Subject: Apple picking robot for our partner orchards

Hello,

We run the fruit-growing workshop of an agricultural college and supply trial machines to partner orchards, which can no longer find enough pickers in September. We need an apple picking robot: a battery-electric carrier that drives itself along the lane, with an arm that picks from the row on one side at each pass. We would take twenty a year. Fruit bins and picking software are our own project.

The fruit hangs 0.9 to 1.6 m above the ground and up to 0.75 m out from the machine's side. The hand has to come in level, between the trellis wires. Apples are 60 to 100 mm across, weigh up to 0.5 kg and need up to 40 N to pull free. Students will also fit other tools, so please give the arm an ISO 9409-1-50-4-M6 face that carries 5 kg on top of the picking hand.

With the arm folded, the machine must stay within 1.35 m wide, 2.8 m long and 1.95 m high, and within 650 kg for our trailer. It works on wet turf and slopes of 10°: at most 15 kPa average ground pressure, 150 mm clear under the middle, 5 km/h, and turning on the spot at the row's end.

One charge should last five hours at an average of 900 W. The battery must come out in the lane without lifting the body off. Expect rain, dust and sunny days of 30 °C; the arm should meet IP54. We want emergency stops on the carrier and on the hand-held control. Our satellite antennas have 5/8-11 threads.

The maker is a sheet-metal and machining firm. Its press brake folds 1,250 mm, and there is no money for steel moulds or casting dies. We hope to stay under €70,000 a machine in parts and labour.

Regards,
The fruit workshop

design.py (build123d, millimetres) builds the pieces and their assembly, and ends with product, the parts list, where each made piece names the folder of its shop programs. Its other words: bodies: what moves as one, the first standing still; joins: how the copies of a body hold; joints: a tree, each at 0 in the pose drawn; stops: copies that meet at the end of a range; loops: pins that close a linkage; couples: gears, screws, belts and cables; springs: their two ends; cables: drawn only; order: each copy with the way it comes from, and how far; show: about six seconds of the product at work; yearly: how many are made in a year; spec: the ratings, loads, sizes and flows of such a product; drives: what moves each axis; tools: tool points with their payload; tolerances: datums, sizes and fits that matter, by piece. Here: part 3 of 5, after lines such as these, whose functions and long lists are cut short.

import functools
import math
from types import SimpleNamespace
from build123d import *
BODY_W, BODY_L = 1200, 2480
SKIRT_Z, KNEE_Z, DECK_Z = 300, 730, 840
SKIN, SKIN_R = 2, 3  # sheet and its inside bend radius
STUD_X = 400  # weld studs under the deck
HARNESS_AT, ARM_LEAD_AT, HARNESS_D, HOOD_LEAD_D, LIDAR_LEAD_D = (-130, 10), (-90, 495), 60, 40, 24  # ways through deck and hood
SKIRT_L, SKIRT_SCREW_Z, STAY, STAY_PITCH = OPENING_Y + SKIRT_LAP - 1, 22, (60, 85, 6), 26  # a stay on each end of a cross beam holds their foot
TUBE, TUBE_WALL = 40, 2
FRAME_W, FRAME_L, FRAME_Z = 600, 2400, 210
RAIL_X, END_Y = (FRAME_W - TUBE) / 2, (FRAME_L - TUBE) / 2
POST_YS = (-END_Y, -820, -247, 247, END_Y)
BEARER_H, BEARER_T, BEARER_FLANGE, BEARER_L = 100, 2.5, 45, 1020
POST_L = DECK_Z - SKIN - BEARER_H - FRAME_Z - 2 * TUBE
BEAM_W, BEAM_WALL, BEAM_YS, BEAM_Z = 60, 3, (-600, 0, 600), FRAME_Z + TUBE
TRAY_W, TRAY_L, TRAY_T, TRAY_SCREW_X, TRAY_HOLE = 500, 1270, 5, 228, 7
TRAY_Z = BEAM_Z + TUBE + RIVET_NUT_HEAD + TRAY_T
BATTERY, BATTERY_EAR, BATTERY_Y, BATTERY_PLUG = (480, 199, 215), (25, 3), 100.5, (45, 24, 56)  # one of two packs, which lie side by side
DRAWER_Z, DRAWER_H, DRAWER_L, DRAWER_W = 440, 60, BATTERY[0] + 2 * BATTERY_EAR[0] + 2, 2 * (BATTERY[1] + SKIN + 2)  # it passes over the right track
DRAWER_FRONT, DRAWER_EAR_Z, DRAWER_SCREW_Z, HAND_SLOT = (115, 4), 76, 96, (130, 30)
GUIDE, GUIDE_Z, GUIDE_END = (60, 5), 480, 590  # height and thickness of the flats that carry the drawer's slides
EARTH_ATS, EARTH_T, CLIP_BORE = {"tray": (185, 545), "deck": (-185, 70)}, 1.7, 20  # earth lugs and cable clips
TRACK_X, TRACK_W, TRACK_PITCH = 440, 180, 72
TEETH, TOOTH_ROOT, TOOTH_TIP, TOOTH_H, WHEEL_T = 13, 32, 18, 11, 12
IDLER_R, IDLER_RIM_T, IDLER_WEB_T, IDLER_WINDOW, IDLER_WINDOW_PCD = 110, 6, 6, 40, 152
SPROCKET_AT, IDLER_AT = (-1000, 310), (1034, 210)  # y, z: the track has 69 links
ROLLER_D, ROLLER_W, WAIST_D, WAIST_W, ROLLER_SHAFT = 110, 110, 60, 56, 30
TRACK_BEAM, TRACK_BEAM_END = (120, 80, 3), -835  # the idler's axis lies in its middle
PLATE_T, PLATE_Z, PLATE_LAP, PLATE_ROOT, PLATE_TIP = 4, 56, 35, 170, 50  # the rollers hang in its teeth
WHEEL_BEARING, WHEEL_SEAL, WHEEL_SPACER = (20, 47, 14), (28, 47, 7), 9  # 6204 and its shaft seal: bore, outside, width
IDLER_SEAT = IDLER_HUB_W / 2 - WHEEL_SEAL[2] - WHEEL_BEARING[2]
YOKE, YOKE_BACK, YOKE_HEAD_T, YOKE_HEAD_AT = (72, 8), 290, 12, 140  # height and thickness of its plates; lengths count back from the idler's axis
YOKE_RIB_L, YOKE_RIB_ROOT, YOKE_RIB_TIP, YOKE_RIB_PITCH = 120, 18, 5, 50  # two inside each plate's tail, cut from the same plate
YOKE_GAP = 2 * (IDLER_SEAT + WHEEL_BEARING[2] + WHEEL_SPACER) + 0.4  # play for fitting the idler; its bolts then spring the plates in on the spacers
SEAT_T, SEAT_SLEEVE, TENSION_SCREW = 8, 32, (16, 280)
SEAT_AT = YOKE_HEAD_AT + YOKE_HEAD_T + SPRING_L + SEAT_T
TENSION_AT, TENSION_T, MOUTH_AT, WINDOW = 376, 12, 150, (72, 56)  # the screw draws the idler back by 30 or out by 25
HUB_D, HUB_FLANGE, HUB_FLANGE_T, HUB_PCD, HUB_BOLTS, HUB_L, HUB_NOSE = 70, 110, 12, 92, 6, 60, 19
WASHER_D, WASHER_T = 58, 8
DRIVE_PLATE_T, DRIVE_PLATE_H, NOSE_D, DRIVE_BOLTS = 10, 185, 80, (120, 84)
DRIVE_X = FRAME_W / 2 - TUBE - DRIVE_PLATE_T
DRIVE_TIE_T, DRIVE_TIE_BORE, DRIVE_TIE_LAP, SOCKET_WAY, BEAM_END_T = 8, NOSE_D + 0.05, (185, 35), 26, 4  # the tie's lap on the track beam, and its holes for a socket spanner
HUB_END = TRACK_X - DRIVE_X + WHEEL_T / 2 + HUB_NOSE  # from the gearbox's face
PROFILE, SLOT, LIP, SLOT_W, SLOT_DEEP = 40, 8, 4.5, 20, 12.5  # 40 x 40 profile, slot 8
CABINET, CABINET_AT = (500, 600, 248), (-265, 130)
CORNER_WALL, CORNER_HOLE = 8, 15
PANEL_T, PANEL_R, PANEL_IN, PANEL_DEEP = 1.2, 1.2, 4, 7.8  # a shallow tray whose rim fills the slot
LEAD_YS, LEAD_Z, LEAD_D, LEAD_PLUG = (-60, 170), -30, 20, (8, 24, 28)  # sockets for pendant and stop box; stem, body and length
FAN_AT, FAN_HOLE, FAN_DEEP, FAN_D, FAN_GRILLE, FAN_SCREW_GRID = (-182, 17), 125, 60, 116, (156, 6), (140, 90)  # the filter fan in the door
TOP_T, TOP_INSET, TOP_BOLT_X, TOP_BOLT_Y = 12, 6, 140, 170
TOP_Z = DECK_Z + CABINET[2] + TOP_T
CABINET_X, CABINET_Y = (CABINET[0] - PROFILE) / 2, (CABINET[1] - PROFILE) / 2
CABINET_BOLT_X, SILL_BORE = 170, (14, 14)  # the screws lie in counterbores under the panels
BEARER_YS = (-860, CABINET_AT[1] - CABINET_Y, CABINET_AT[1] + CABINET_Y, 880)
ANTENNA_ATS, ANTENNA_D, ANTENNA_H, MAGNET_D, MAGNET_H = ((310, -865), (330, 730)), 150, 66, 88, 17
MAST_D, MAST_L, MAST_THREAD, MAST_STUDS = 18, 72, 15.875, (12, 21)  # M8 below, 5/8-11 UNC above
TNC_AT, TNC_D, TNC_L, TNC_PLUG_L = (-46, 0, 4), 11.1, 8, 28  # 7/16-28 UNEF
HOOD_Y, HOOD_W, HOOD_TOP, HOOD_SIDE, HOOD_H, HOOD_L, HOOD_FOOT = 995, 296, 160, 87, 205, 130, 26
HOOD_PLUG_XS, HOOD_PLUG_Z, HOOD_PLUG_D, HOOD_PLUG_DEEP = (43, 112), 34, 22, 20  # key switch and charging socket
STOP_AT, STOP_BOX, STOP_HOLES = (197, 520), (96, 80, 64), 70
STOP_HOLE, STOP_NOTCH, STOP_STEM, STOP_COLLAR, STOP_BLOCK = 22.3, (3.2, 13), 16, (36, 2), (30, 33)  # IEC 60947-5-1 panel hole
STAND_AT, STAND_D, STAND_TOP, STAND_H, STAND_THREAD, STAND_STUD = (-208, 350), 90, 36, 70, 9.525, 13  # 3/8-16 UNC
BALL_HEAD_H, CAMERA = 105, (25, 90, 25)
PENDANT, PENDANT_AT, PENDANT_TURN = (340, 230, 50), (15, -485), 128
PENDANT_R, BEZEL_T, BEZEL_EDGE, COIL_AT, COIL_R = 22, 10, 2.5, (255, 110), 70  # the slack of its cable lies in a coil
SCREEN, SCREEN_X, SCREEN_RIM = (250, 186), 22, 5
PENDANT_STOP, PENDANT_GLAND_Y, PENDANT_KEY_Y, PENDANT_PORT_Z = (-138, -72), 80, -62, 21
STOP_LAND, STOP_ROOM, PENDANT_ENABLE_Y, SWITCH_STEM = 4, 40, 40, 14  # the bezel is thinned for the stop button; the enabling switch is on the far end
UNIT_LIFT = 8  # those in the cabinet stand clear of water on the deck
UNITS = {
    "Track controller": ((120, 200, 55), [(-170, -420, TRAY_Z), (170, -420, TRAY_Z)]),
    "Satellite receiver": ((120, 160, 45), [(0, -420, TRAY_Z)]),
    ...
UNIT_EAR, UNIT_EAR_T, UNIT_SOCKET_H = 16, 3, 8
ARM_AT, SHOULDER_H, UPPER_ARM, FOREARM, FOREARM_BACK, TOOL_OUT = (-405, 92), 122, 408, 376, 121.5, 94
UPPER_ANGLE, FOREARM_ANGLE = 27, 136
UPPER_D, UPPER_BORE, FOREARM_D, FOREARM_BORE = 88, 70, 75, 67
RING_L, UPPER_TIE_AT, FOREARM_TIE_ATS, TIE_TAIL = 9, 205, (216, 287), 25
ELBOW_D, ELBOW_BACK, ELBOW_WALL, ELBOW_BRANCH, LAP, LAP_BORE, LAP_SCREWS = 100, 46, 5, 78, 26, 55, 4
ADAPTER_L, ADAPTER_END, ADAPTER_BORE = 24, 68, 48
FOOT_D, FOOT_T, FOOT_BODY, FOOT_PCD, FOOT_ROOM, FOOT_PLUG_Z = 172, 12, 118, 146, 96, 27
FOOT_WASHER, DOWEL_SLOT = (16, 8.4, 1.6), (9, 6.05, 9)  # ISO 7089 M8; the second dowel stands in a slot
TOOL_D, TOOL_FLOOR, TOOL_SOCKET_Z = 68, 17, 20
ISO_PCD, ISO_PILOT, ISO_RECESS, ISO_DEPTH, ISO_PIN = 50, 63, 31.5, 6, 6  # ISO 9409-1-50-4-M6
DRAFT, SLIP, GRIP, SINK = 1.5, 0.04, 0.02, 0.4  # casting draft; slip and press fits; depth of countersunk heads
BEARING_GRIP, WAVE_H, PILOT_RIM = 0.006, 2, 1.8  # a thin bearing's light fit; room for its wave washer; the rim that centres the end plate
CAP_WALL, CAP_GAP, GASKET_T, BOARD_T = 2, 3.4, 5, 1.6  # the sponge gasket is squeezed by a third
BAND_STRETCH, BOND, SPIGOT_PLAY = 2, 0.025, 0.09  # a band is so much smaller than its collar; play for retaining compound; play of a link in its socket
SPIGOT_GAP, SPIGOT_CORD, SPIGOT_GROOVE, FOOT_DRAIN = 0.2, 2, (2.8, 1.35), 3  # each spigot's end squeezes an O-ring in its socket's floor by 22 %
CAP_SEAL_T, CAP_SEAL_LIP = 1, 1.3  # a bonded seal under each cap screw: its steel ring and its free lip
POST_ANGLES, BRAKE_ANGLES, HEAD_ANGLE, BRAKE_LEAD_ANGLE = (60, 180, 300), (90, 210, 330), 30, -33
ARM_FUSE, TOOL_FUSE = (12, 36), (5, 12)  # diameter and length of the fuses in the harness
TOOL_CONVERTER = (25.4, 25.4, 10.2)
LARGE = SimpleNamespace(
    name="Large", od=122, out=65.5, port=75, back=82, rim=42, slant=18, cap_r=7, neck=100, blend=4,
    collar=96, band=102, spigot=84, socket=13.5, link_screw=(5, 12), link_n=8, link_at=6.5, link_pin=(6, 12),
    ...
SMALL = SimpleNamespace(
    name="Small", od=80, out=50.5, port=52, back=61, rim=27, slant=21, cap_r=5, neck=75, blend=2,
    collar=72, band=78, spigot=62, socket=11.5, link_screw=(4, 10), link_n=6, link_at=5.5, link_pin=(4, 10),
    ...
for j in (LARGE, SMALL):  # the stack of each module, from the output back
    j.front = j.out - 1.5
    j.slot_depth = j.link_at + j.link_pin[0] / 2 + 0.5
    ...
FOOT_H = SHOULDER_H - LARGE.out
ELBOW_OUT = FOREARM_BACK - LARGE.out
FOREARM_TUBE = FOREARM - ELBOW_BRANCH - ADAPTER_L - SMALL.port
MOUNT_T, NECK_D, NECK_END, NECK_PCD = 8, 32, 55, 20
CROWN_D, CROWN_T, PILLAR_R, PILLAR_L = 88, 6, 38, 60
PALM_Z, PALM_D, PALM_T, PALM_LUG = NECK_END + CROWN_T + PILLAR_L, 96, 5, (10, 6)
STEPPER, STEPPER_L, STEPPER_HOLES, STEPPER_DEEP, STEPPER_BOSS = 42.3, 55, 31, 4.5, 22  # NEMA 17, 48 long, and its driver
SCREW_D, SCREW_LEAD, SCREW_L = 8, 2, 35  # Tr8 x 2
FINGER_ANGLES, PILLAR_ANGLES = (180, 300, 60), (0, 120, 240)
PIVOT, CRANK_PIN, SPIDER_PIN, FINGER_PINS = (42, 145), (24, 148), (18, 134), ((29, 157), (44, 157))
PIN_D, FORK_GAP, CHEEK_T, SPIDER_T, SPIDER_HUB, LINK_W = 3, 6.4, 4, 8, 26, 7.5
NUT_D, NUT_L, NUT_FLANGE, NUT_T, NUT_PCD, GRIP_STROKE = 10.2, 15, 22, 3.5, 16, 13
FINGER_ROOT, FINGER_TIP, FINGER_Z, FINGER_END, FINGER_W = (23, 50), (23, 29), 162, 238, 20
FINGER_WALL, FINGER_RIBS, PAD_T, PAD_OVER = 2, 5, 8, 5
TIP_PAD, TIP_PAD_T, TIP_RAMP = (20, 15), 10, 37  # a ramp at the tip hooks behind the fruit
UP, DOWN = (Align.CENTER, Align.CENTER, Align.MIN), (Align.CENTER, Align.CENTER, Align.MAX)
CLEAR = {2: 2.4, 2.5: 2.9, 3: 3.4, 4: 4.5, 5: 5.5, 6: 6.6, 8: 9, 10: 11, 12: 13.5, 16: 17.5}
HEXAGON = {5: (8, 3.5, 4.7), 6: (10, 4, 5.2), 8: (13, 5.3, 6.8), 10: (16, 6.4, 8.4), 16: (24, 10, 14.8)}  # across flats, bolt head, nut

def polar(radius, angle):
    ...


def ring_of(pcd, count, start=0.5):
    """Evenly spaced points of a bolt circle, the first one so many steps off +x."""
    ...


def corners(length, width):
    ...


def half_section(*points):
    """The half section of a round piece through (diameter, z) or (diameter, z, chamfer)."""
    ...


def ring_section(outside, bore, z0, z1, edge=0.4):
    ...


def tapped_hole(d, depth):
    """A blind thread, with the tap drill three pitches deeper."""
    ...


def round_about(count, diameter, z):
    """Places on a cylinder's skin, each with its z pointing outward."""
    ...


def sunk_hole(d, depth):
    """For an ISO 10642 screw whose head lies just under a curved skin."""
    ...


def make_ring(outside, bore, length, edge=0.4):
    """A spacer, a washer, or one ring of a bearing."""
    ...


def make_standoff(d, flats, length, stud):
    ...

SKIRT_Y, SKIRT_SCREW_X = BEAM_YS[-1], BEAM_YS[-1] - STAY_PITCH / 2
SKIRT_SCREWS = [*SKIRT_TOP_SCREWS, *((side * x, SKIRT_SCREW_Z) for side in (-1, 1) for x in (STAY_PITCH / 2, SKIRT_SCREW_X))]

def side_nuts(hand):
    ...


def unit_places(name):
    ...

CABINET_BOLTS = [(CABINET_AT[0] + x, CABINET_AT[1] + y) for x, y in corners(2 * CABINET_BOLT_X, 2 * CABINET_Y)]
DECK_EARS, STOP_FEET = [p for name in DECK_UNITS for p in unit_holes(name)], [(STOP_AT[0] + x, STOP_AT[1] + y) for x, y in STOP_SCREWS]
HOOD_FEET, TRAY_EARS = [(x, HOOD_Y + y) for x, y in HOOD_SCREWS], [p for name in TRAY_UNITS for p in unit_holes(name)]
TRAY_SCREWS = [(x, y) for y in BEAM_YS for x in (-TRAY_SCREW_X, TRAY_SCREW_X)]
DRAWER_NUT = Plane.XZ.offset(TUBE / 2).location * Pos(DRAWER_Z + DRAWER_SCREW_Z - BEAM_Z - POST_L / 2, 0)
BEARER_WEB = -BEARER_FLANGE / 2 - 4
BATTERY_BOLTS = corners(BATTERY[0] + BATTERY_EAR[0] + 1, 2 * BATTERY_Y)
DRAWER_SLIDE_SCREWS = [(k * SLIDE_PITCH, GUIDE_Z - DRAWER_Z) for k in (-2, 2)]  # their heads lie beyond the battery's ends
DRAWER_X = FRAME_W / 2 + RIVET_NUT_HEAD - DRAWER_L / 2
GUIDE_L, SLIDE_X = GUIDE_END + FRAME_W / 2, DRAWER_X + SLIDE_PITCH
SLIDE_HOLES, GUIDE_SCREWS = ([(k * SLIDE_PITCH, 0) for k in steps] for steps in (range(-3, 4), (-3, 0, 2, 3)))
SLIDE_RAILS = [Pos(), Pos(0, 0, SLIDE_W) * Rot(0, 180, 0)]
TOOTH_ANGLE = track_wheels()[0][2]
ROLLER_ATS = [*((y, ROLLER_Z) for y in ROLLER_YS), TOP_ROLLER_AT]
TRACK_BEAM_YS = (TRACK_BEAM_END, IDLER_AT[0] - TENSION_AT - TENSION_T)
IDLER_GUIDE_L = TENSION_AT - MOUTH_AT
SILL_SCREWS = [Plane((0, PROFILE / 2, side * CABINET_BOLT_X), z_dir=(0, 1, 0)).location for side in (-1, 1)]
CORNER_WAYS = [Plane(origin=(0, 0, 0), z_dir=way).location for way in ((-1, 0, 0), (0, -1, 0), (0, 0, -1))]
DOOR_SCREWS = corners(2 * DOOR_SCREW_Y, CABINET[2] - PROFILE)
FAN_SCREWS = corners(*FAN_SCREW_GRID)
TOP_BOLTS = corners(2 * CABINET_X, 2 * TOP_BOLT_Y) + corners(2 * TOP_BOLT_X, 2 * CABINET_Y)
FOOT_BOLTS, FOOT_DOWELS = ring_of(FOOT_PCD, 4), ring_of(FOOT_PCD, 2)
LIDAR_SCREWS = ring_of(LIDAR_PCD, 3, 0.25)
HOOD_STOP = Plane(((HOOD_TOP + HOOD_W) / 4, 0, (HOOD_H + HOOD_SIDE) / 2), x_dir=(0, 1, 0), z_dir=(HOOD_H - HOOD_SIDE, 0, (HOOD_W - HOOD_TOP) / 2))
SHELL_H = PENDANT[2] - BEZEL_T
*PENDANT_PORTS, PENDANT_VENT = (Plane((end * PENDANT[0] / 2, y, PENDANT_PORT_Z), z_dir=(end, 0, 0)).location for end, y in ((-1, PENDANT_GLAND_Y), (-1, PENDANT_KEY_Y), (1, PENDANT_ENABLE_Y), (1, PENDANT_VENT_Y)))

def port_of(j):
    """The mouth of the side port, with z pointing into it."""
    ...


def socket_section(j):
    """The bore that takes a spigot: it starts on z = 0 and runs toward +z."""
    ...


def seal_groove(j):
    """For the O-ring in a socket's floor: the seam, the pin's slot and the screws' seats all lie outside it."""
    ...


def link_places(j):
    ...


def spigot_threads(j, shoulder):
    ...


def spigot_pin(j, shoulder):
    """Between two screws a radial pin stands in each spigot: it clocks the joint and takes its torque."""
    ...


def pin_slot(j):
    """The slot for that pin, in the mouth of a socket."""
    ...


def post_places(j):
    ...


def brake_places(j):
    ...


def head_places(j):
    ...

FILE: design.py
def make_motor_ring(j):
    return make_ring(j.ring[0], j.ring_bore, j.ring[1])


def make_output_ring(j):
    with BuildPart() as ring:  # its hub bears on the inner ring of the tube's bearing
        bore, hub, high = j.tube_bearing[0] + 0.03, j.tube_bearing[0] + 3, j.ring[1]
        revolve(half_section((bore, 0), (j.ring[0], 0, 0.4), (j.ring[0], high, 0.4), (hub, high), (hub, high + 0.3), (bore, high + 0.3)), Axis.Z)
    return ring.part


HEAD_EAR = 4


def make_read_head(j):
    middle = (j.ring[0] + j.brake[0]) / 4 + 1
    with BuildPart() as head:
        with BuildSketch(Plane.XY.offset(j.brake_z)), Locations(polar(middle - 1, HEAD_ANGLE)):
            Rectangle(7, 0.5 * middle + 6, rotation=HEAD_ANGLE)
        extrude(amount=-HEAD_EAR)
        with BuildSketch(Plane.XY.offset(j.brake_z)), Locations(polar((j.ring[0] / 2 + middle + 3) / 2, HEAD_ANGLE)):
            Rectangle(middle + 2 - j.ring[0] / 2, 0.5 * middle - 5.5, rotation=HEAD_ANGLE)
        extrude(amount=j.tube_end - j.brake_z)
        with Locations(*((x, y, j.brake_z) for x, y in head_places(j))):
            Hole(CLEAR[2] / 2, HEAD_EAR)
    return head.part


def standoff_studs(j):
    """The lengths of the studs that go through the end plate and through the board."""
    return j.bulkhead - j.plate_z + 2 * j.post, 6


def make_board_standoff(j):
    return make_standoff(j.post, j.post_af, j.posts[0], standoff_studs(j)[0])


def make_cap_standoff(j):
    return make_standoff(j.post, j.post_af, j.posts[1], standoff_studs(j)[1])


def make_wave_washer(j):
    """Three waves, drawn a little into the two faces that they press."""
    bore, sheet = j.wave
    rise = (WAVE_H + 0.2 - sheet) / 2
    edges = [Edge.make_spline([(*polar(d / 2, angle), rise * (1 + math.cos(math.radians(3 * angle))) - 0.1) for angle in range(0, 360, 10)], periodic=True) for d in (bore, j.bearing[1] - 0.5)]
    with BuildPart() as washer:
        extrude(Face.make_surface_from_curves(*edges), amount=sheet, dir=(0, 0, 1))
    return washer.part


# ======== Foot, links and tool flange

FOOT_SOCKET = Plane((0, 0, FOOT_H), x_dir=(1, 0, 0), z_dir=(0, 0, -1)).location
FOOT_SCREWS = [FOOT_SOCKET * at for at in link_places(LARGE)]  # sunk as deep as in the other sockets
FOOT_BORE = 2 * (1.12 * LARGE.link_screw[0] + SINK)
FOOT_DRAIN_AT = Plane((FOOT_BODY / 2, 0, FOOT_H - LARGE.slot_depth + 1), z_dir=(1, 0, 0)).location
FOOT_PLUG = Plane((FOOT_BODY / 2 - 2.5, 0, FOOT_PLUG_Z), x_dir=(0, 0, 1), z_dir=(1, 0, 0)).location


def dowel_slot():
    with BuildSketch() as slot, Locations(FOOT_DOWELS[1]):
        SlotOverall(*DOWEL_SLOT[:2], rotation=90)
    return slot.sketch


def make_foot():
    j = LARGE
    floor = FOOT_H - j.socket
    with BuildPart() as foot:
        revolve(half_section((FOOT_ROOM, 0, 0.5), (FOOT_D, 0, 0.5), (FOOT_D, FOOT_T, 2), (FOOT_BODY, FOOT_T), (FOOT_BODY, FOOT_H, 0.4), (j.spigot, FOOT_H, 0.5), (j.spigot, floor), (j.cup, floor), (j.cup, floor - 4), (FOOT_ROOM, floor - 4)), Axis.Z)
        for d, places in ((CLEAR[8], FOOT_BOLTS), (6 + GRIP, FOOT_DOWELS[:1])):
            with Locations(*((x, y, FOOT_T) for x, y in places)):
                Hole(d / 2, FOOT_T)
        extrude(dowel_slot(), amount=DOWEL_SLOT[2], mode=Mode.SUBTRACT)
        with Locations(*FOOT_SCREWS):
            sunk_hole(j.link_screw[0], (j.collar - j.spigot) / 2 + 1)
            Cylinder(FOOT_BORE / 2, (FOOT_BODY - j.collar) / 2, align=UP, mode=Mode.SUBTRACT)
        extrude(FOOT_SOCKET * pin_slot(j), amount=j.slot_depth, mode=Mode.SUBTRACT)
        add(FOOT_SOCKET * seal_groove(j), mode=Mode.SUBTRACT)
        with Locations(FOOT_DRAIN_AT):
            Hole(FOOT_DRAIN / 2, (FOOT_BODY - j.collar) / 2)  # rain runs out of the pin's slot
        with Locations(FOOT_PLUG):
            Cylinder(14.5, 5, align=UP, mode=Mode.SUBTRACT)  # spot face
            Hole(10, 12)  # M20 x 1.5
    return foot.part


UPPER_TUBE = UPPER_ARM - 2 * LARGE.port
UPPER_ENDS = [Pos(0, 0, UPPER_TUBE / 2), Rot(180, 0, 0) * Pos(0, 0, UPPER_TUBE / 2)]


def make_upper_tube():
    j, half = LARGE, UPPER_TUBE / 2
    end, spigot = half + j.spigot_l, j.spigot - SPIGOT_PLAY
    with BuildPart() as tube:
        revolve(half_section((UPPER_BORE, -end), (spigot, -end, 0.8), (spigot, -half), (UPPER_D, -half), (UPPER_D, half), (spigot, half), (spigot, end, 0.8), (UPPER_BORE, end)), Axis.Z)
        with Locations(*UPPER_ENDS), Locations(*spigot_threads(j, 0)):
            Hole(j.link_screw[0] / 2, (j.spigot - UPPER_BORE) / 2 + 1)
        with Locations(*UPPER_ENDS), Locations(spigot_pin(j, 0)):
            Hole((j.link_pin[0] - GRIP) / 2, (j.spigot - UPPER_BORE) / 2 + 1)
    return tube.part


def make_tube_ring():
    with BuildPart() as ring:
        revolve(half_section((UPPER_D + 0.3, 0), (LARGE.band, 0), (LARGE.band, RING_L, 3), (UPPER_D + 0.3, RING_L)), Axis.Z)
    return ring.part


def make_tie(d):
    with BuildPart() as tie:
        revolve(ring_section(d + 2.6, d, -3.8, 3.8, 0.3), Axis.Z)
        with Locations((d / 2 + 3.5, 0, 0)):
            Box(6, 10, 11)
            Box(TIE_TAIL, 1.3, 7.6, align=(Align.MIN, Align.CENTER, Align.CENTER))
    return tie.part


ELBOW_SOCKET = Plane((0, 0, ELBOW_OUT), x_dir=(1, 0, 0), z_dir=(0, 0, -1)).location
ELBOW_END = Plane((ELBOW_BRANCH, 0, 0), x_dir=(0, 0, 1), z_dir=(1, 0, 0)).location


def lap_places(diameter):
    """The screws of a bonded lap that starts on z = 0."""
    return round_about(LAP_SCREWS, diameter, LAP / 2)


def elbow_body(barrel, branch, back, out, end, blend):
    """A domed barrel along z with a branch along x: the elbow's outside, or the room in it."""
    with BuildPart() as body:
        with Locations((0, 0, out)):
            Cylinder(barrel / 2, out + back, align=DOWN, rotation=(0, 0, 180))
        with Locations(Plane((0, 0, 0), x_dir=(0, 0, 1), z_dir=(1, 0, 0))):
            Cylinder(branch / 2, end, align=UP)
        fillet([e for e in body.edges() if e.geom_type not in (GeomType.LINE, GeomType.CIRCLE)], blend)
        with Locations((0, 0, -back)):
            add(Solid.revolve(half_section((0, 0), (barrel, 0), (barrel - 4, -5), (0.8 * barrel, -9), (0.45 * barrel, -12), (0, -13)), 360, Axis.Z).rotate(Axis.Z, 180))
    return body.part


def elbow_room(out, end):
    inside = ELBOW_D - 2 * ELBOW_WALL
    body = elbow_body(inside, LAP_BORE, ELBOW_BACK - ELBOW_WALL, ELBOW_OUT - LARGE.socket - 6, end, 3)
    with BuildPart() as room:
        add(body)
        fillet(room.edges().sort_by(Axis.Z)[-1], 3)
        Cylinder(LARGE.cup / 2, out, align=UP)
    return room.part


def make_elbow():
    j, end = LARGE, ELBOW_BRANCH + LAP
    outside, room = elbow_body(ELBOW_D, FOREARM_D, ELBOW_BACK, ELBOW_OUT, end, 4), elbow_room(ELBOW_OUT + 1, end + 1)
    with BuildPart() as elbow:
        add(outside)
        add(room, mode=Mode.SUBTRACT)
        add(ELBOW_SOCKET * Solid.revolve(socket_section(j), 360, Axis.Z), mode=Mode.SUBTRACT)
        add(ELBOW_SOCKET * Solid.revolve(half_section((j.collar, 0), (j.od, 0), (j.od, j.socket), (j.collar, j.socket)), 360, Axis.Z), mode=Mode.SUBTRACT)
        add(ELBOW_END * Solid.revolve(half_section((FOREARM_BORE - 0.2, 0), (ELBOW_D, 0), (ELBOW_D, LAP), (FOREARM_BORE - 0.2, LAP)), 360, Axis.Z), mode=Mode.SUBTRACT)
        with Locations(ELBOW_SOCKET), Locations(*link_places(j)):
            sunk_hole(j.link_screw[0], (j.collar - j.spigot) / 2 + 1)
        extrude(ELBOW_SOCKET * pin_slot(j), amount=j.slot_depth, mode=Mode.SUBTRACT)
        add(ELBOW_SOCKET * seal_groove(j), mode=Mode.SUBTRACT)
        with Locations(ELBOW_END), Locations(*lap_places(FOREARM_BORE)):
            Hole(2, (FOREARM_BORE - LAP_BORE) / 2 + 1)
    return elbow.part


FOREARM_LAPS = [Pos(), Pos(0, 0, FOREARM_TUBE - LAP)]


def make_forearm_tube():
    with BuildPart() as tube:
        revolve(ring_section(FOREARM_D, FOREARM_BORE, 0, FOREARM_TUBE, 0.6), Axis.Z)
        with Locations(*FOREARM_LAPS), Locations(*lap_places(FOREARM_D)):
            sunk_hole(4, (FOREARM_D - FOREARM_BORE) / 2 + 1)
    return tube.part


def make_wrist_adapter():
    j, shoulder = SMALL, LAP + ADAPTER_L
    end, plug = shoulder + j.spigot_l, FOREARM_BORE - 0.2
    with BuildPart() as adapter:
        revolve(half_section((LAP_BORE, 0, 0.5), (plug, 0, 0.8), (plug, LAP), (FOREARM_D, LAP), (FOREARM_D, LAP + 4), (ADAPTER_END, shoulder), (j.spigot - SPIGOT_PLAY, shoulder), (j.spigot - SPIGOT_PLAY, end, 0.8),
                             (ADAPTER_BORE, end, 0.5), (ADAPTER_BORE, shoulder - 6), (LAP_BORE, shoulder - 12)), Axis.Z)
        with Locations(*lap_places(FOREARM_BORE)):
            Hole(2, (FOREARM_BORE - LAP_BORE) / 2 + 1)
        with Locations(*spigot_threads(j, shoulder)):
            Hole(j.link_screw[0] / 2, (j.spigot - ADAPTER_BORE) / 2 + 1)
        with Locations(spigot_pin(j, shoulder)):
            Hole((j.link_pin[0] - GRIP) / 2, (j.spigot - ADAPTER_BORE) / 2 + 1)
    return adapter.part


TOOL_L = TOOL_OUT - SMALL.out
TOOL_SOCKET = Plane((0, 1 - TOOL_D / 2, TOOL_SOCKET_Z), x_dir=(0, 0, 1), z_dir=(0, -1, 0)).location
ISO_SCREWS, ISO_DOWEL = ring_of(ISO_PCD, 4), (ISO_PCD / 2, 0)


def make_tool_flange():
    j = SMALL
    with BuildPart() as flange:
        revolve(half_section((j.spigot, 0, 0.5), (j.collar, 0, 0.4), (j.collar, j.socket + 1), (TOOL_D, j.socket + 3), (TOOL_D, TOOL_L - ISO_DEPTH, 0.5), (ISO_PILOT, TOOL_L - ISO_DEPTH), (ISO_PILOT, TOOL_L, 0.5),
                             (ISO_RECESS, TOOL_L, 0.5), (ISO_RECESS, TOOL_L - ISO_DEPTH), (0, TOOL_L - ISO_DEPTH), (0, TOOL_L - TOOL_FLOOR), (j.cup + 4, TOOL_L - TOOL_FLOOR), (j.cup + 4, j.socket), (j.spigot, j.socket)), Axis.Z)
        with Locations((0, 0, TOOL_L)):
            with Locations(*ISO_SCREWS):
                tapped_hole(6, 10)
            with Locations(ISO_DOWEL):
                Hole(ISO_PIN / 2, 9)  # H7, open for the tool's pin
        with Locations(*link_places(j)):
            sunk_hole(j.link_screw[0], (j.collar - j.spigot) / 2 + 1)
        extrude(pin_slot(j), amount=j.slot_depth, mode=Mode.SUBTRACT)
        add(seal_groove(j), mode=Mode.SUBTRACT)
        with Locations(TOOL_SOCKET):
            Cylinder(6, 3, align=UP, mode=Mode.SUBTRACT)  # spot face
            Hole(4, 9)  # M8 x 1
    return flange.part


def make_tool_converter():
    """It is bonded to the tool flange's floor, which takes its heat."""
    with BuildPart() as converter:
        Box(*TOOL_CONVERTER, align=UP)
        fillet(converter.edges().filter_by(Axis.Z), 1.5)
    return converter.part


# ======== Gripper

NECK_SCREWS, MOTOR_SCREWS, NUT_SCREWS = ring_of(NECK_PCD, 3), corners(STEPPER_HOLES, STEPPER_HOLES), ring_of(NUT_PCD, 4)
PILLARS = [polar(PILLAR_R, angle) for angle in PILLAR_ANGLES]
SPIDER_Z, FORK_W = SPIDER_PIN[1] - SPIDER_T / 2, FORK_GAP + 2 * CHEEK_T


def finger_plane(angle):
    """A finger's middle plane: x is the radius, y runs out along the tool, and z is the axis of its pins."""
    return Plane((0, 0, 0), x_dir=(*polar(1, angle), 0), z_dir=(*polar(1, angle - 90), 0)).location


def make_gripper_mount():
    with BuildPart() as mount:
        revolve(half_section((0, 1 - ISO_DEPTH), (ISO_RECESS - SLIP, 1 - ISO_DEPTH, 0.8), (ISO_RECESS - SLIP, 0), (ISO_PILOT + 2, 0, 0.5), (ISO_PILOT + 2, MOUNT_T, 0.5), (NECK_D, MOUNT_T), (NECK_D, NECK_END, 0.5), (0, NECK_END)), Axis.Z)
        for d, places in ((CLEAR[6], ISO_SCREWS), (ISO_PIN - GRIP, [ISO_DOWEL])):
            with Locations(*places):
                Hole(d / 2)
        with Locations(*((x, y, NECK_END) for x, y in NECK_SCREWS)):
            tapped_hole(4, 10)
    return mount.part


def make_crown_plate():
    with BuildPart() as plate:
        with BuildSketch():
            Circle(CROWN_D / 2)
            for d, places in ((CLEAR[4], NECK_SCREWS), (4, PILLARS)):
                with Locations(*places):
                    Circle(d / 2, mode=Mode.SUBTRACT)
        extrude(amount=CROWN_T)
    return plate.part


LUG_END = PIVOT[1] + 4.5


def make_palm():
    with BuildPart() as palm:
        with BuildSketch(Plane.XY.offset(PALM_Z)):
            Circle(PALM_D / 2)
            for d, places in ((STEPPER_BOSS + 0.1, [(0, 0)]), (CLEAR[3], MOTOR_SCREWS), (CLEAR[4], PILLARS)):
                with Locations(*places):
                    Circle(d / 2, mode=Mode.SUBTRACT)
        extrude(amount=PALM_T)
        with BuildSketch(Plane.XY.offset(PALM_Z)), PolarLocations(PIVOT[0], 3, FINGER_ANGLES[0]):
            RectangleRounded(*PALM_LUG, 1)
        extrude(amount=LUG_END - PALM_Z)
        with Locations(*(finger_plane(angle) * Pos(PIVOT) for angle in FINGER_ANGLES)):
            Hole(PIN_D / 2 + 0.025, PALM_LUG[1])
    return palm.part


def make_spider():
    reach, root = SPIDER_PIN[0] + 4, SPIDER_PIN[0] - LINK_W / 2 - 3.5
    with BuildPart() as spider:
        with BuildSketch(Plane.XY.offset(SPIDER_Z)) as outline:
            Circle(SPIDER_HUB / 2)
            with PolarLocations(reach / 2, 3, FINGER_ANGLES[0]):
                Rectangle(reach, FORK_W)
            fillet([v for v in outline.vertices() if abs(math.hypot(v.X, v.Y) - SPIDER_HUB / 2) < 0.1], 3)
            with PolarLocations(root + reach / 2, 3, FINGER_ANGLES[0]):
                RectangleRounded(reach, FORK_GAP, 2.6, mode=Mode.SUBTRACT)
            for d, places in ((NUT_D + 0.2, [(0, 0)]), (3, NUT_SCREWS)):
                with Locations(*places):
                    Circle(d / 2, mode=Mode.SUBTRACT)
        extrude(amount=SPIDER_T)
        with Locations(*(finger_plane(angle) * Pos(SPIDER_PIN) for angle in FINGER_ANGLES)):
            Hole(PIN_D / 2 - GRIP / 2, FORK_W / 2)
    return spider.part


def make_link():
    with BuildPart() as link:
        with BuildSketch():
            SlotArc(Edge.make_line(SPIDER_PIN, CRANK_PIN), LINK_W)
            with Locations(SPIDER_PIN, CRANK_PIN):
                Circle(PIN_D / 2 + 0.025, mode=Mode.SUBTRACT)
        extrude(amount=PALM_LUG[1] / 2, both=True)
    return link.part


KNUCKLE_PINS = [PIVOT, CRANK_PIN, *FINGER_PINS]


def make_knuckle():
    with BuildPart() as knuckle:
        with BuildSketch() as outline:
            Polygon((CRANK_PIN[0] - 5, CRANK_PIN[1] - 4), (FINGER_ROOT[1], PIVOT[1] - 6), (FINGER_ROOT[1], FINGER_Z - 0.3), (FINGER_ROOT[0] - 1, FINGER_Z - 0.3), align=None)
            fillet(outline.vertices(), 3)
            with Locations(*KNUCKLE_PINS):
                Circle(PIN_D / 2 - GRIP / 2, mode=Mode.SUBTRACT)
        extrude(amount=CHEEK_T)
    return knuckle.part


def make_finger():
    """A fin-ray finger of TPU, 55 Shore D: two thin flanks and cross ribs give about 7 under 25 N, and curl round the fruit."""
    def across(side, z):
        return FINGER_ROOT[side] + (FINGER_TIP[side] - FINGER_ROOT[side]) * (z - FINGER_Z) / (FINGER_END - FINGER_Z)

    step = (FINGER_END - FINGER_Z - 16) / FINGER_RIBS
    with BuildPart() as finger:
        with BuildSketch():
            Polygon((FINGER_ROOT[0], FINGER_Z), (FINGER_ROOT[1], FINGER_Z), (FINGER_TIP[1], FINGER_END), (FINGER_TIP[0], FINGER_END), align=None)
            for k in range(FINGER_RIBS):
                low, high = FINGER_Z + 4 + k * step, FINGER_Z + 2.5 + (k + 1) * step
                Polygon((across(0, low) + FINGER_WALL, low), (across(1, low) - FINGER_WALL, low), (across(1, high) - FINGER_WALL, high), (across(0, high) + FINGER_WALL, high), align=None, mode=Mode.SUBTRACT)
        extrude(amount=FINGER_W / 2, both=True)
        with BuildSketch():
            with Locations(((FINGER_PINS[0][0] + FINGER_PINS[1][0]) / 2, FINGER_Z)):
                Rectangle(FINGER_PINS[1][0] - FINGER_PINS[0][0] + 9, FINGER_Z - FINGER_PINS[0][1] + 3.7, align=(Align.CENTER, Align.MAX))
            with Locations(*FINGER_PINS):
                Circle(PIN_D / 2 + 0.15, mode=Mode.SUBTRACT)
        extrude(amount=FORK_GAP / 2, both=True)
    return finger.part


PAD_WAY = Vector(FINGER_TIP[0] - FINGER_ROOT[0], FINGER_END - FINGER_Z)
PAD_PLACE = Plane((FINGER_ROOT[0], FINGER_Z, 0), x_dir=PAD_WAY, z_dir=(-PAD_WAY.Y, PAD_WAY.X, 0)).location


def make_pad():
    with BuildPart() as pad:
        with BuildSketch(), Locations((2, 0)):
            RectangleRounded(PAD_WAY.length + PAD_OVER - 2, FINGER_W, 5, align=(Align.MIN, Align.CENTER))
        extrude(amount=PAD_T)
    return pad.part

def make_tip_pad():
    """Seen from the side: x runs out along the finger and y toward the fruit."""
    length, width = TIP_PAD
    crest = TIP_PAD_T / math.tan(math.radians(TIP_RAMP))
    with BuildPart() as pad:
        with BuildSketch() as outline:
            Polygon((1.5, 0), (length, 0), (length, TIP_PAD_T), (crest, TIP_PAD_T), (1.5, 1.5 * TIP_PAD_T / crest), align=None)
            fillet(outline.vertices().group_by(Axis.Y)[-1], 3)
        extrude(amount=width / 2, both=True)
    return pad.part


def make_stepper(part):
    """Its laminations, or the two end bells with the encoder and driver."""
    with BuildPart() as stepper:
        for low, high in {"stack": [(-39, -8)], "bells": [(-STEPPER_L, -39), (-8, 0)]}[part]:
            with BuildSketch(Plane.XY.offset(PALM_Z + low)) as outline:
                Rectangle(STEPPER, STEPPER)
                chamfer(outline.vertices(), 4.5)
            extrude(amount=high - low)
        with Locations((0, 0, PALM_Z)):
            if part == "bells":
                Cylinder(STEPPER_BOSS / 2, 2, align=UP)
                with Locations(*MOTOR_SCREWS):
                    Hole(1.5, STEPPER_DEEP)
            Hole(SCREW_D / 2 + 0.05, 45)
    return stepper.part


def make_lead_screw():
    with BuildPart() as screw:
        revolve(half_section((0, PALM_Z - 45), (SCREW_D, PALM_Z - 45), (SCREW_D, PALM_Z + SCREW_L, 1), (0, PALM_Z + SCREW_L)), Axis.Z)
    return screw.part


def make_lead_nut():
    face = SPIDER_Z + SPIDER_T
    with BuildPart() as nut:
        revolve(ring_section(NUT_D, SCREW_D + 0.1, face - 10, face - 10 + NUT_L, 0.3), Axis.Z)
        revolve(half_section((NUT_D - 1, face), (NUT_FLANGE, face), (NUT_FLANGE, face + NUT_T, 0.3), (NUT_D - 1, face + NUT_T)), Axis.Z)
        with Locations(*((x, y, face + NUT_T) for x, y in NUT_SCREWS)):
            Hole(CLEAR[3] / 2, NUT_T)
    return nut.part


# ======== Where every copy stands

def facing(origin, z, x=None):
    return Plane(origin, x_dir=x, z_dir=z).location


def points(places, z=0, turn=Rot()):
    return [Pos(x, y, z) * turn for x, y in places]


def each(frames, *places):
    return [frame * place for frame in frames for place in places]


X, Y, Z = Vector(1, 0, 0), Vector(0, 1, 0), Vector(0, 0, 1)
FLIP, HERE, SIDES = Rot(180, 0, 0), Pos(), (-1, 1)
HALF_TURNS = [Rot(0, 0, 0), Rot(0, 0, 180)]
FRAME_ZS = (FRAME_Z + TUBE / 2, FRAME_Z + 1.5 * TUBE + POST_L)


def side_view(x, at=(0, 0)):
    return facing((x, *at), X, Y)


def outward(side, x, at):
    """On an axis across the carrier, x from its middle, with z pointing out to that side."""
    return facing((side * x, *at), side * X, Y)


DRIVES = [outward(side, DRIVE_X, SPROCKET_AT) for side in SIDES]
SPROCKETS = [outward(side, TRACK_X, SPROCKET_AT) * Rot(0, 0, side * TOOTH_ANGLE) for side in SIDES]
DRIVE_SHAFTS = [at * Pos(0, 0, DRIVE_X - TRACK_X) for at in SPROCKETS]
IDLERS = [outward(side, TRACK_X, IDLER_AT) for side in SIDES]
ROLLERS = [outward(side, TRACK_X, at) for side in SIDES for at in ROLLER_ATS]
BOTH_ENDS = (HERE, FLIP)
BEARING_SEATS = [turn * Pos(0, 0, IDLER_SEAT) for turn in BOTH_ENDS]
IDLER_WHEELS = each(IDLERS, *(turn * Pos(0, 0, WAIST_W / 2) for turn in BOTH_ENDS))
DRAWER, DRAWER_FACE = Pos(DRAWER_X, 0, DRAWER_Z), side_view(DRAWER_X + DRAWER_L / 2, (0, DRAWER_Z))
GUIDE_Y, DRAWER_POST_YS = POST_YS[3] - TUBE / 2, POST_YS[2:4]
GUIDES = [facing((SLIDE_X, side * GUIDE_Y, GUIDE_Z), -side * Y, X) for side in SIDES]
SLIDES = each(GUIDES, Pos(0, 0, GUIDE[1]))
DRAWER_POSTS = [facing((RAIL_X, y, BEAM_Z + POST_L / 2), -Y, Z) for y in DRAWER_POST_YS]
SIDE_PANELS = each(HALF_TURNS, Pos(BODY_W / 2 - SKIN, 0, SKIRT_Z) * Rot(0, 0, 90))
SKIRTS = each(HALF_TURNS, *(Pos(BODY_W / 2, side * SKIRT_Y, SKIRT_Z) * Rot(0, 0, 90) for side in SIDES))


def behind_idlers(*backs):
    """On the axis of each tensioner, so far behind the idler, with z pointing at it."""
    return [facing((side * TRACK_X, IDLER_AT[0] - back, IDLER_AT[1]), Y, X) for side in SIDES for back in backs]


HUB_BOLT_PLACES = points(ring_of(HUB_PCD, HUB_BOLTS), WHEEL_T / 2)
CABINET_MIDDLE = Pos(*CABINET_AT, DECK_Z + CABINET[2] / 2)
CABINET_Z = (CABINET[2] - PROFILE) / 2
CORNER_SIGNS = [(sx, sy, sz) for sz in SIDES for sx, sy in corners(2, 2)]
CORNERS = [CABINET_MIDDLE * facing((sx * CABINET_X, sy * CABINET_Y, sz * CABINET_Z), -sz * Z, -sx * X if sx * sy * sz < 0 else -sy * Y) for sx, sy, sz in CORNER_SIGNS]
PANEL_OUT = PANEL_DEEP / 2
RIGHT_PANEL, LEFT_SIDE = CABINET_MIDDLE * facing((CABINET_X + PANEL_OUT, 0, 0), X, Y), CABINET_MIDDLE * facing((-CABINET[0] / 2, 0, 0), -X, Y)
FAN = LEFT_SIDE * Pos(*FAN_AT, SKIN)
SILLS, CROSS_PROFILES = ([CABINET_MIDDLE * facing((0, sy * CABINET_Y, sz * CABINET_Z), X, Y) for sy in SIDES] for sz in SIDES)
EARTH_LUGS = [facing((*EARTH_ATS["tray"], TRAY_Z), Z, Y), facing((*EARTH_ATS["deck"], DECK_Z - SKIN), -Z, Y)]
CLIPS = [Pos(0, y - BEARER_FLANGE - 4, DECK_Z - SKIN - BEARER_H) for y in BEARER_YS[2:]]
TOP = Pos(*CABINET_AT, TOP_Z)
HOOD = Pos(0, HOOD_Y, DECK_Z)
HOOD_FACES = [HOOD * facing((0, y, 0), -Y, X) for y in (SKIN + 3 - HOOD_L / 2, HOOD_L / 2 - 3)]
LIDAR, STOP, STAND = HOOD * Pos(0, 0, HOOD_H), Pos(*STOP_AT, DECK_Z), Pos(*STAND_AT, TOP_Z)
PENDANT_FOOT = Pos(*PENDANT_AT, DECK_Z) * Rot(0, 0, PENDANT_TURN)
BEZEL = PENDANT_FOOT * Pos(0, 0, SHELL_H)
STOP_PANELS = [(BEZEL * Pos(*PENDANT_STOP, BEZEL_T), STOP_LAND), (HOOD * HOOD_STOP.location, SKIN)]
ANTENNAS = [at * turn for at, turn in zip(points(ANTENNA_ATS, DECK_Z + MAGNET_H + MAST_L), HALF_TURNS)]
STUDS = [(x, y) for y in BEARER_YS[::3] for x in (-STUD_X, STUD_X)]
UNDER_BEARER = DECK_Z - SKIN - BEARER_T

UPPER_WAY, FOREARM_WAY = (Vector(math.cos(math.radians(a)), 0, math.sin(math.radians(a))) for a in (UPPER_ANGLE, FOREARM_ANGLE))
FOOT = Pos(*ARM_AT, TOP_Z)
J1 = facing((*ARM_AT, TOP_Z + SHOULDER_H), -Z, -Y)
J2 = facing(J1.position - Y * (LARGE.port + LARGE.out), Y, UPPER_WAY)
J3 = facing(J2.position + UPPER_WAY * UPPER_ARM, Y, -UPPER_WAY)
ELBOW = facing(J3.position + Y * FOREARM_BACK, -Y, FOREARM_WAY)
J4 = facing(ELBOW.position + FOREARM_WAY * FOREARM, -Y, -FOREARM_WAY)
J5 = facing(J4.position - Y * (SMALL.out + SMALL.port), -X, Y)
J6 = facing(J5.position - X * (SMALL.out + SMALL.port), -Z, X)
UPPER = facing(J2.position + UPPER_WAY * UPPER_ARM / 2, UPPER_WAY, Y)
FOREARM_START = ELBOW * ELBOW_END
ELBOW_FUSE = FOREARM_START * Pos(0, 0, -ARM_FUSE[1] - 10)
TOOL = J6 * Pos(0, 0, SMALL.out)
CONVERTER = TOOL * Pos(0, 0, TOOL_L - TOOL_FLOOR) * FLIP
HAND = J6 * Pos(0, 0, TOOL_OUT)
FINGERS = [HAND * finger_plane(angle) for angle in FINGER_ANGLES]
LARGE.places, SMALL.places = [J1, J2, J3], [J4, J5, J6]
LARGE.driven, SMALL.driven = [FOOT * FOOT_SOCKET, J1 * port_of(LARGE), ELBOW * ELBOW_SOCKET], [J5 * port_of(SMALL), J6 * port_of(SMALL), TOOL]
LARGE.sockets = [*LARGE.driven, J2 * port_of(LARGE), J3 * port_of(LARGE)]
SMALL.sockets = [*SMALL.driven, J4 * port_of(SMALL)]


def module_places(j):
    fixed, turning = j.places, [socket * Pos(0, 0, -j.out) for socket in j.driven]
    stations = {
        "housing": fixed, "cap": fixed, "cap gasket": fixed, "reducer case": fixed, "wave generator": fixed, "stator": fixed, "windings": fixed, "rotor": fixed, "rotor shaft": fixed,
        "end plate": fixed, "brake": fixed, "brake disc": fixed, "read head": fixed, "reducer output": turning, "output flange": turning, "centre tube": turning,
        "lip seal": each(fixed, Pos(0, 0, j.front - j.seal[2])),
        "rotor bearing inner": each(fixed, Pos(0, 0, j.bearing_z)),
        "rotor bearing outer": each(fixed, Pos(0, 0, j.bearing_z)),
        "wave washer": each(fixed, Pos(0, 0, j.plate_z)),
        "tube bearing inner": each(fixed, Pos(0, 0, j.shaft_end)),
        "tube bearing outer": each(fixed, Pos(0, 0, j.shaft_end)),
        "motor encoder ring": each(fixed, Pos(0, 0, j.shaft_end)),
        "output encoder ring": each(fixed, Pos(0, 0, j.tube_end)),
        "driver board": each(fixed, Pos(0, 0, j.board_z - BOARD_T)),
        "reducer screw": each(fixed, *points(ring_of(j.flange_pcd, j.gear_n), j.seat + j.flange_t)),
        "output screw": each(turning, *points(ring_of(j.out_pcd, j.gear_n), j.face + j.floor)),
        "rotor screw": each(fixed, *points(ring_of(j.in_pcd, 4), j.in_z - j.web, FLIP)),
        "brake screw": each(fixed, *points(brake_places(j), j.brake_z, FLIP)),
        "read head screw": each(fixed, *points(head_places(j), j.brake_z - HEAD_EAR, FLIP)),
        "board standoff": each(fixed, *points(post_places(j), j.plate_z, FLIP)),
        "cap standoff": each(fixed, *points(post_places(j), j.board_z - BOARD_T, FLIP)),
        "cap seal ring": each(fixed, *points(post_places(j), j.boss_z - j.cap_floor, FLIP)),
        "cap seal lip": each(fixed, *points(post_places(j), j.boss_z - j.cap_floor + (CAP_SEAL_LIP - CAP_SEAL_T) / 2, FLIP)),
        "cap screw": each(fixed, *points(post_places(j), j.boss_z - j.cap_floor - CAP_SEAL_T, FLIP)),
        "spigot seal": each(j.sockets, Pos(0, 0, (j.spigot_l + j.socket + SPIGOT_GROOVE[1]) / 2)),
        "link screw": each(j.sockets[j is LARGE:], *(at * Pos(0, 0, -SINK) for at in link_places(j))),
        "link pin": each(j.sockets, spigot_pin(j, 0) * Pos(0, 0, (j.collar - j.spigot) / 2 - 1 - j.link_pin[1])),
        "band": j.sockets[j is LARGE:],
    }
    return {f"{j.name} {name}": places for name, places in stations.items()}


PLACES = {
    "Rail": [Pos(side * RAIL_X, 0, z) * Rot(0, 0, -90 * side) for z in FRAME_ZS for side in SIDES],
    "End tube": [Pos(0, side * END_Y, z) for z in FRAME_ZS for side in SIDES],
    "Post": [facing((side * RAIL_X, y, BEAM_Z + POST_L / 2), X, Z) for side in SIDES for y in POST_YS if side < 0 or y not in DRAWER_POST_YS],
    "Drawer post": DRAWER_POSTS,
    "Cross beam": [Pos(0, y, BEAM_Z + TUBE / 2) for y in BEAM_YS],
    "Skirt stay": [facing((side * (BODY_W / 2 - STAY[2]), y, BEAM_Z), side * X, side * Y) for y in BEAM_YS for side in SIDES],
    "Deck bearer": [Pos(0, y, DECK_Z - SKIN) for y in BEARER_YS],
    "Gusset": [side_view(side * RAIL_X, (y + BEARER_WEB + BEARER_T, DECK_Z - SKIN - BEARER_H)) for y in BEARER_YS for side in SIDES],
    "Track beam": [Pos(side * TRACK_X, sum(TRACK_BEAM_YS) / 2, IDLER_AT[1]) * Rot(0, 0, 90) for side in SIDES],
    "Track plate": [side_view(side * TRACK_X + x) for side in SIDES for x in (-TRACK_BEAM[0] / 2 - PLATE_T, TRACK_BEAM[0] / 2)],
    "Drive plate": [side_view(x, SPROCKET_AT) for x in (-DRIVE_X - DRIVE_PLATE_T, DRIVE_X)],
    "Drive tie": [side_view(side * (TRACK_X - (TRACK_BEAM[0] + DRIVE_TIE_T) / 2) - DRIVE_TIE_T / 2, SPROCKET_AT) for side in SIDES],
    "Beam end": [facing((side * TRACK_X, TRACK_BEAM_END, IDLER_AT[1]), -Y, X) for side in SIDES],
    "Tension plate": behind_idlers(TENSION_AT + TENSION_T),
    "Idler guide": [facing((side * TRACK_X, IDLER_AT[0] - MOUTH_AT - IDLER_GUIDE_L / 2, IDLER_AT[1]), side * Z, Y) for side in SIDES],
    "Yoke plate": each(IDLERS, *(turn * Pos(0, 0, YOKE_GAP / 2) for turn in BOTH_ENDS)), "Yoke head": behind_idlers(YOKE_HEAD_AT + YOKE_HEAD_T),
    "Yoke rib": each(each(IDLERS, *BOTH_ENDS), *(facing((-YOKE_HEAD_AT - YOKE_HEAD_T, (side * YOKE_RIB_PITCH + YOKE[1]) / 2, YOKE_GAP / 2), -Y, -X) for side in SIDES)),
    "Recoil spring": behind_idlers(SEAT_AT - SEAT_T), "Spring seat": behind_idlers(SEAT_AT), "Tension screw": behind_idlers(YOKE_HEAD_AT),
    "Tension nut": behind_idlers(SEAT_AT + HEXAGON[16][2], SEAT_AT + 2 * HEXAGON[16][2], TENSION_AT),
    "Idler bolt": each(IDLERS, *(turn * Pos(0, 0, YOKE_GAP / 2 + YOKE[1]) for turn in BOTH_ENDS)),
    "Roller bolt, thread lock": each(ROLLERS, *(turn * Pos(0, 0, TRACK_BEAM[0] / 2 + PLATE_T) for turn in BOTH_ENDS)),
    "Roller": ROLLERS, "Roller shaft": ROLLERS, "Idler": IDLER_WHEELS, "Idler hub": IDLERS, "Axle": IDLERS,
    "Idler wheel bolt, thread lock": each(IDLER_WHEELS, *points(ring_of(HUB_PCD, HUB_BOLTS), IDLER_WEB_T)),
    "Wheel bearing inner": each(IDLERS, *BEARING_SEATS),
    "Wheel bearing outer": each(IDLERS, *BEARING_SEATS),
    **{name: each(IDLERS, *(seat * Pos(0, 0, WHEEL_BEARING[2]) for seat in BEARING_SEATS)) for name in ("Wheel spacer", "Wheel seal")},
    "Track gearbox": DRIVES, "Track motor": DRIVES, "Track gearbox shaft": DRIVE_SHAFTS, "Sprocket key": DRIVE_SHAFTS,
    "Gearbox bolt": each(DRIVES, *points(corners(*DRIVE_BOLTS), DRIVE_PLATE_T)),
    "Sprocket": SPROCKETS, "Sprocket hub": SPROCKETS,
    "Hub bolt": each(SPROCKETS, *HUB_BOLT_PLACES),
    "Hub washer": each(DRIVE_SHAFTS, Pos(0, 0, HUB_END)),
    "Shaft end screw, thread lock": each(DRIVE_SHAFTS, Pos(0, 0, HUB_END + WASHER_T)),
    "Rubber track": [side_view(side * TRACK_X) for side in SIDES],
    "Tray": [Pos(0, 0, TRAY_Z - TRAY_T)],
    "Drawer guide": GUIDES, "Drawer": [DRAWER], "Drawer front": [DRAWER_FACE],
    "Slide fixed rail": SLIDES, "Slide middle rail": SLIDES, "Slide drawer rail": each(SLIDES, SLIDE_RAILS[1]),
    "Guide screw, thread lock": each(GUIDES, *points(GUIDE_SCREWS, 0, FLIP)),
    "Slide screw, thread lock": [DRAWER * facing((x, side * (DRAWER_W / 2 - SKIN), z), -side * Y) for side in SIDES for x, z in DRAWER_SLIDE_SCREWS],
    "Drawer screw": each([DRAWER_FACE], *(Pos(y, DRAWER_SCREW_Z, DRAWER_FRONT[1]) for y in DRAWER_POST_YS)),
    "Battery": [DRAWER * Pos(0, side * BATTERY_Y, SKIN) for side in SIDES], "Battery bolt": each([DRAWER], *points(BATTERY_BOLTS, SKIN + BATTERY_EAR[1])),
    "Clinch nut": [*each([DRAWER], *points(BATTERY_BOLTS, 0, FLIP)), *points(sorted(CABINET_BOLTS, key=lambda p: p[1]), UNDER_BEARER, FLIP)],
    "Rivet nut": [*points(TRAY_SCREWS, BEAM_Z + TUBE), *each(DRAWER_POSTS, DRAWER_NUT)], "Tray screw, thread lock": points(TRAY_SCREWS, TRAY_Z),
    **{name: unit_places(name) for name in UNITS},
    "Unit screw, thread lock": [*points(TRAY_EARS, TRAY_Z + UNIT_EAR_T), EARTH_LUGS[0] * Pos(0, 0, EARTH_T)],
    "Unit spacer": points(DECK_EARS, DECK_Z), "Spacer screw": points(DECK_EARS, DECK_Z + UNIT_LIFT + UNIT_EAR_T),
    "Deck screw": [*points(STOP_FEET, DECK_Z + UNIT_EAR_T), *points(HOOD_FEET, DECK_Z + SKIN), Pos(*EARTH_ATS["deck"], DECK_Z)],
    "Deck screw nut": [*points(DECK_EARS + STOP_FEET + HOOD_FEET, DECK_Z - SKIN, FLIP), EARTH_LUGS[1] * Pos(0, 0, EARTH_T)],
    "Earth lug": EARTH_LUGS, "Cable clip": CLIPS,
    "Deck": [Pos(0, 0, DECK_Z - SKIN)],
    "End panel": each(HALF_TURNS, Pos(0, SKIN - BODY_L / 2, SKIRT_Z)),
    "Side panel A": SIDE_PANELS, "Side panel B": SIDE_PANELS,
    "Deck stud": points(STUDS, DECK_Z - SKIN),
    "Deck nut": points(STUDS, UNDER_BEARER, FLIP),
    "Deck grommet": [Pos(*HARNESS_AT, DECK_Z)], "Arm lead grommet": [Pos(*ARM_LEAD_AT, DECK_Z)],
    "Skirt": SKIRTS, "Skirt screw": each(SKIRTS, *(Plane.XZ.offset(SKIN).location * Pos(at) for at in SKIRT_SCREWS)),
    "Skirt nut": [panel * facing((x, 0, z), Y) for hand in (1, -1) for panel in SIDE_PANELS for x, z in side_nuts(hand)],
    "Sill profile": SILLS, "Cross profile": CROSS_PROFILES,
    "Long profile": [CABINET_MIDDLE * facing((sx * CABINET_X, 0, sz * CABINET_Z), Y, X) for sz in SIDES for sx in SIDES],
    "Upright profile": [CABINET_MIDDLE * Pos(x, y) * HALF_TURNS[y > 0] for x, y in corners(2 * CABINET_X, 2 * CABINET_Y)],
    "Corner cube": CORNERS,
    "Corner screw": each(CORNERS, *(way * Pos(0, 0, CORNER_WALL - PROFILE / 2) for way in CORNER_WAYS)),
    "Corner plug": each(CORNERS, *(way * Pos(0, 0, PROFILE / 2) for way in CORNER_WAYS[:2])),
    "Louvred panel": [CABINET_MIDDLE * facing((0, side * (CABINET_Y + PANEL_OUT), 0), side * Y, -side * X) for side in SIDES],
    "Right panel": [RIGHT_PANEL], "Cabinet door": [LEFT_SIDE], "Door screw, thread lock": each([LEFT_SIDE], *points(DOOR_SCREWS, SKIN)),
    "Filter fan": [FAN], "Fan screw": each([FAN], *points(FAN_SCREWS, FAN_GRILLE[1])), "Fan nut": each([FAN], *points(FAN_SCREWS, -SKIN, FLIP)),
    "Panel socket": each([RIGHT_PANEL], *(Pos(y, LEAD_Z) for y in LEAD_YS)), "Panel socket nut": each([RIGHT_PANEL], *(Pos(y, LEAD_Z, -PANEL_T) * FLIP for y in LEAD_YS)),
    "Slot nut": [*(TOP * Pos(x, y, -TOP_T - LIP) * Rot(0, 0, 90 * (k < 4)) for k, (x, y) in enumerate(TOP_BOLTS)),
                 *each([LEFT_SIDE], *points(DOOR_SCREWS, -LIP))],
    "Cabinet bolt, thread lock": each(SILLS, *(at * Pos(0, 0, -SILL_BORE[1]) for at in SILL_SCREWS)),
    "Top plate": [TOP], "Top plate screw": each([TOP], *points(TOP_BOLTS)),
    "Camera stand": [STAND], "Stand screw": [STAND * Pos(0, 0, -TOP_T) * FLIP],
    "Ball head": [STAND * Pos(0, 0, STAND_H)], "Ball head ring": [STAND * Pos(0, 0, STAND_H)],
    "Depth camera": [STAND * Pos(0, 0, STAND_H + BALL_HEAD_H)],
    "Lidar hood": [HOOD], "Hood face": HOOD_FACES[:1], "Plain hood face": HOOD_FACES[1:],
    **{name: [HOOD_FACES[0] * Pos(x, HOOD_PLUG_Z, SKIN)] for name, x in zip(("Key switch", "Charging socket"), HOOD_PLUG_XS)},
    "Hood socket nut": each(HOOD_FACES[:1], *(Pos(x, HOOD_PLUG_Z) * FLIP for x in HOOD_PLUG_XS)),
    "Lidar grommet": [HOOD],
    "Lidar base": [LIDAR], "Lidar window": [LIDAR], "Lidar lid": [LIDAR],
    "Lidar screw, thread lock": each([LIDAR], *points(LIDAR_SCREWS, -SKIN, FLIP)),
    "Stop box": [STOP], "Stop box lid": [STOP], "Stop button": [STOP * Pos(0, 0, STOP_BOX[2])],
    "Magnet foot": points(ANTENNA_ATS, DECK_Z), "Antenna mast": points(ANTENNA_ATS, DECK_Z + MAGNET_H), "Antenna": ANTENNAS, "Antenna plug": each(ANTENNAS, Pos(TNC_AT)),
    "Pendant shell": [PENDANT_FOOT], "Pendant bezel": [BEZEL], "Touch panel": [BEZEL * Pos(SCREEN_X, 0, 0)],
    "Panel stop button": [face * Pos(0, 0, STOP_COLLAR[1]) for face, _ in STOP_PANELS], "Stop collar": [face for face, _ in STOP_PANELS],
    "Stop contacts": [face * Pos(0, 0, -panel) for face, panel in STOP_PANELS],
    **{name: [PENDANT_FOOT * port] for name, port in zip(("Pendant gland", "Pendant switch", "Enabling switch"), PENDANT_PORTS)},
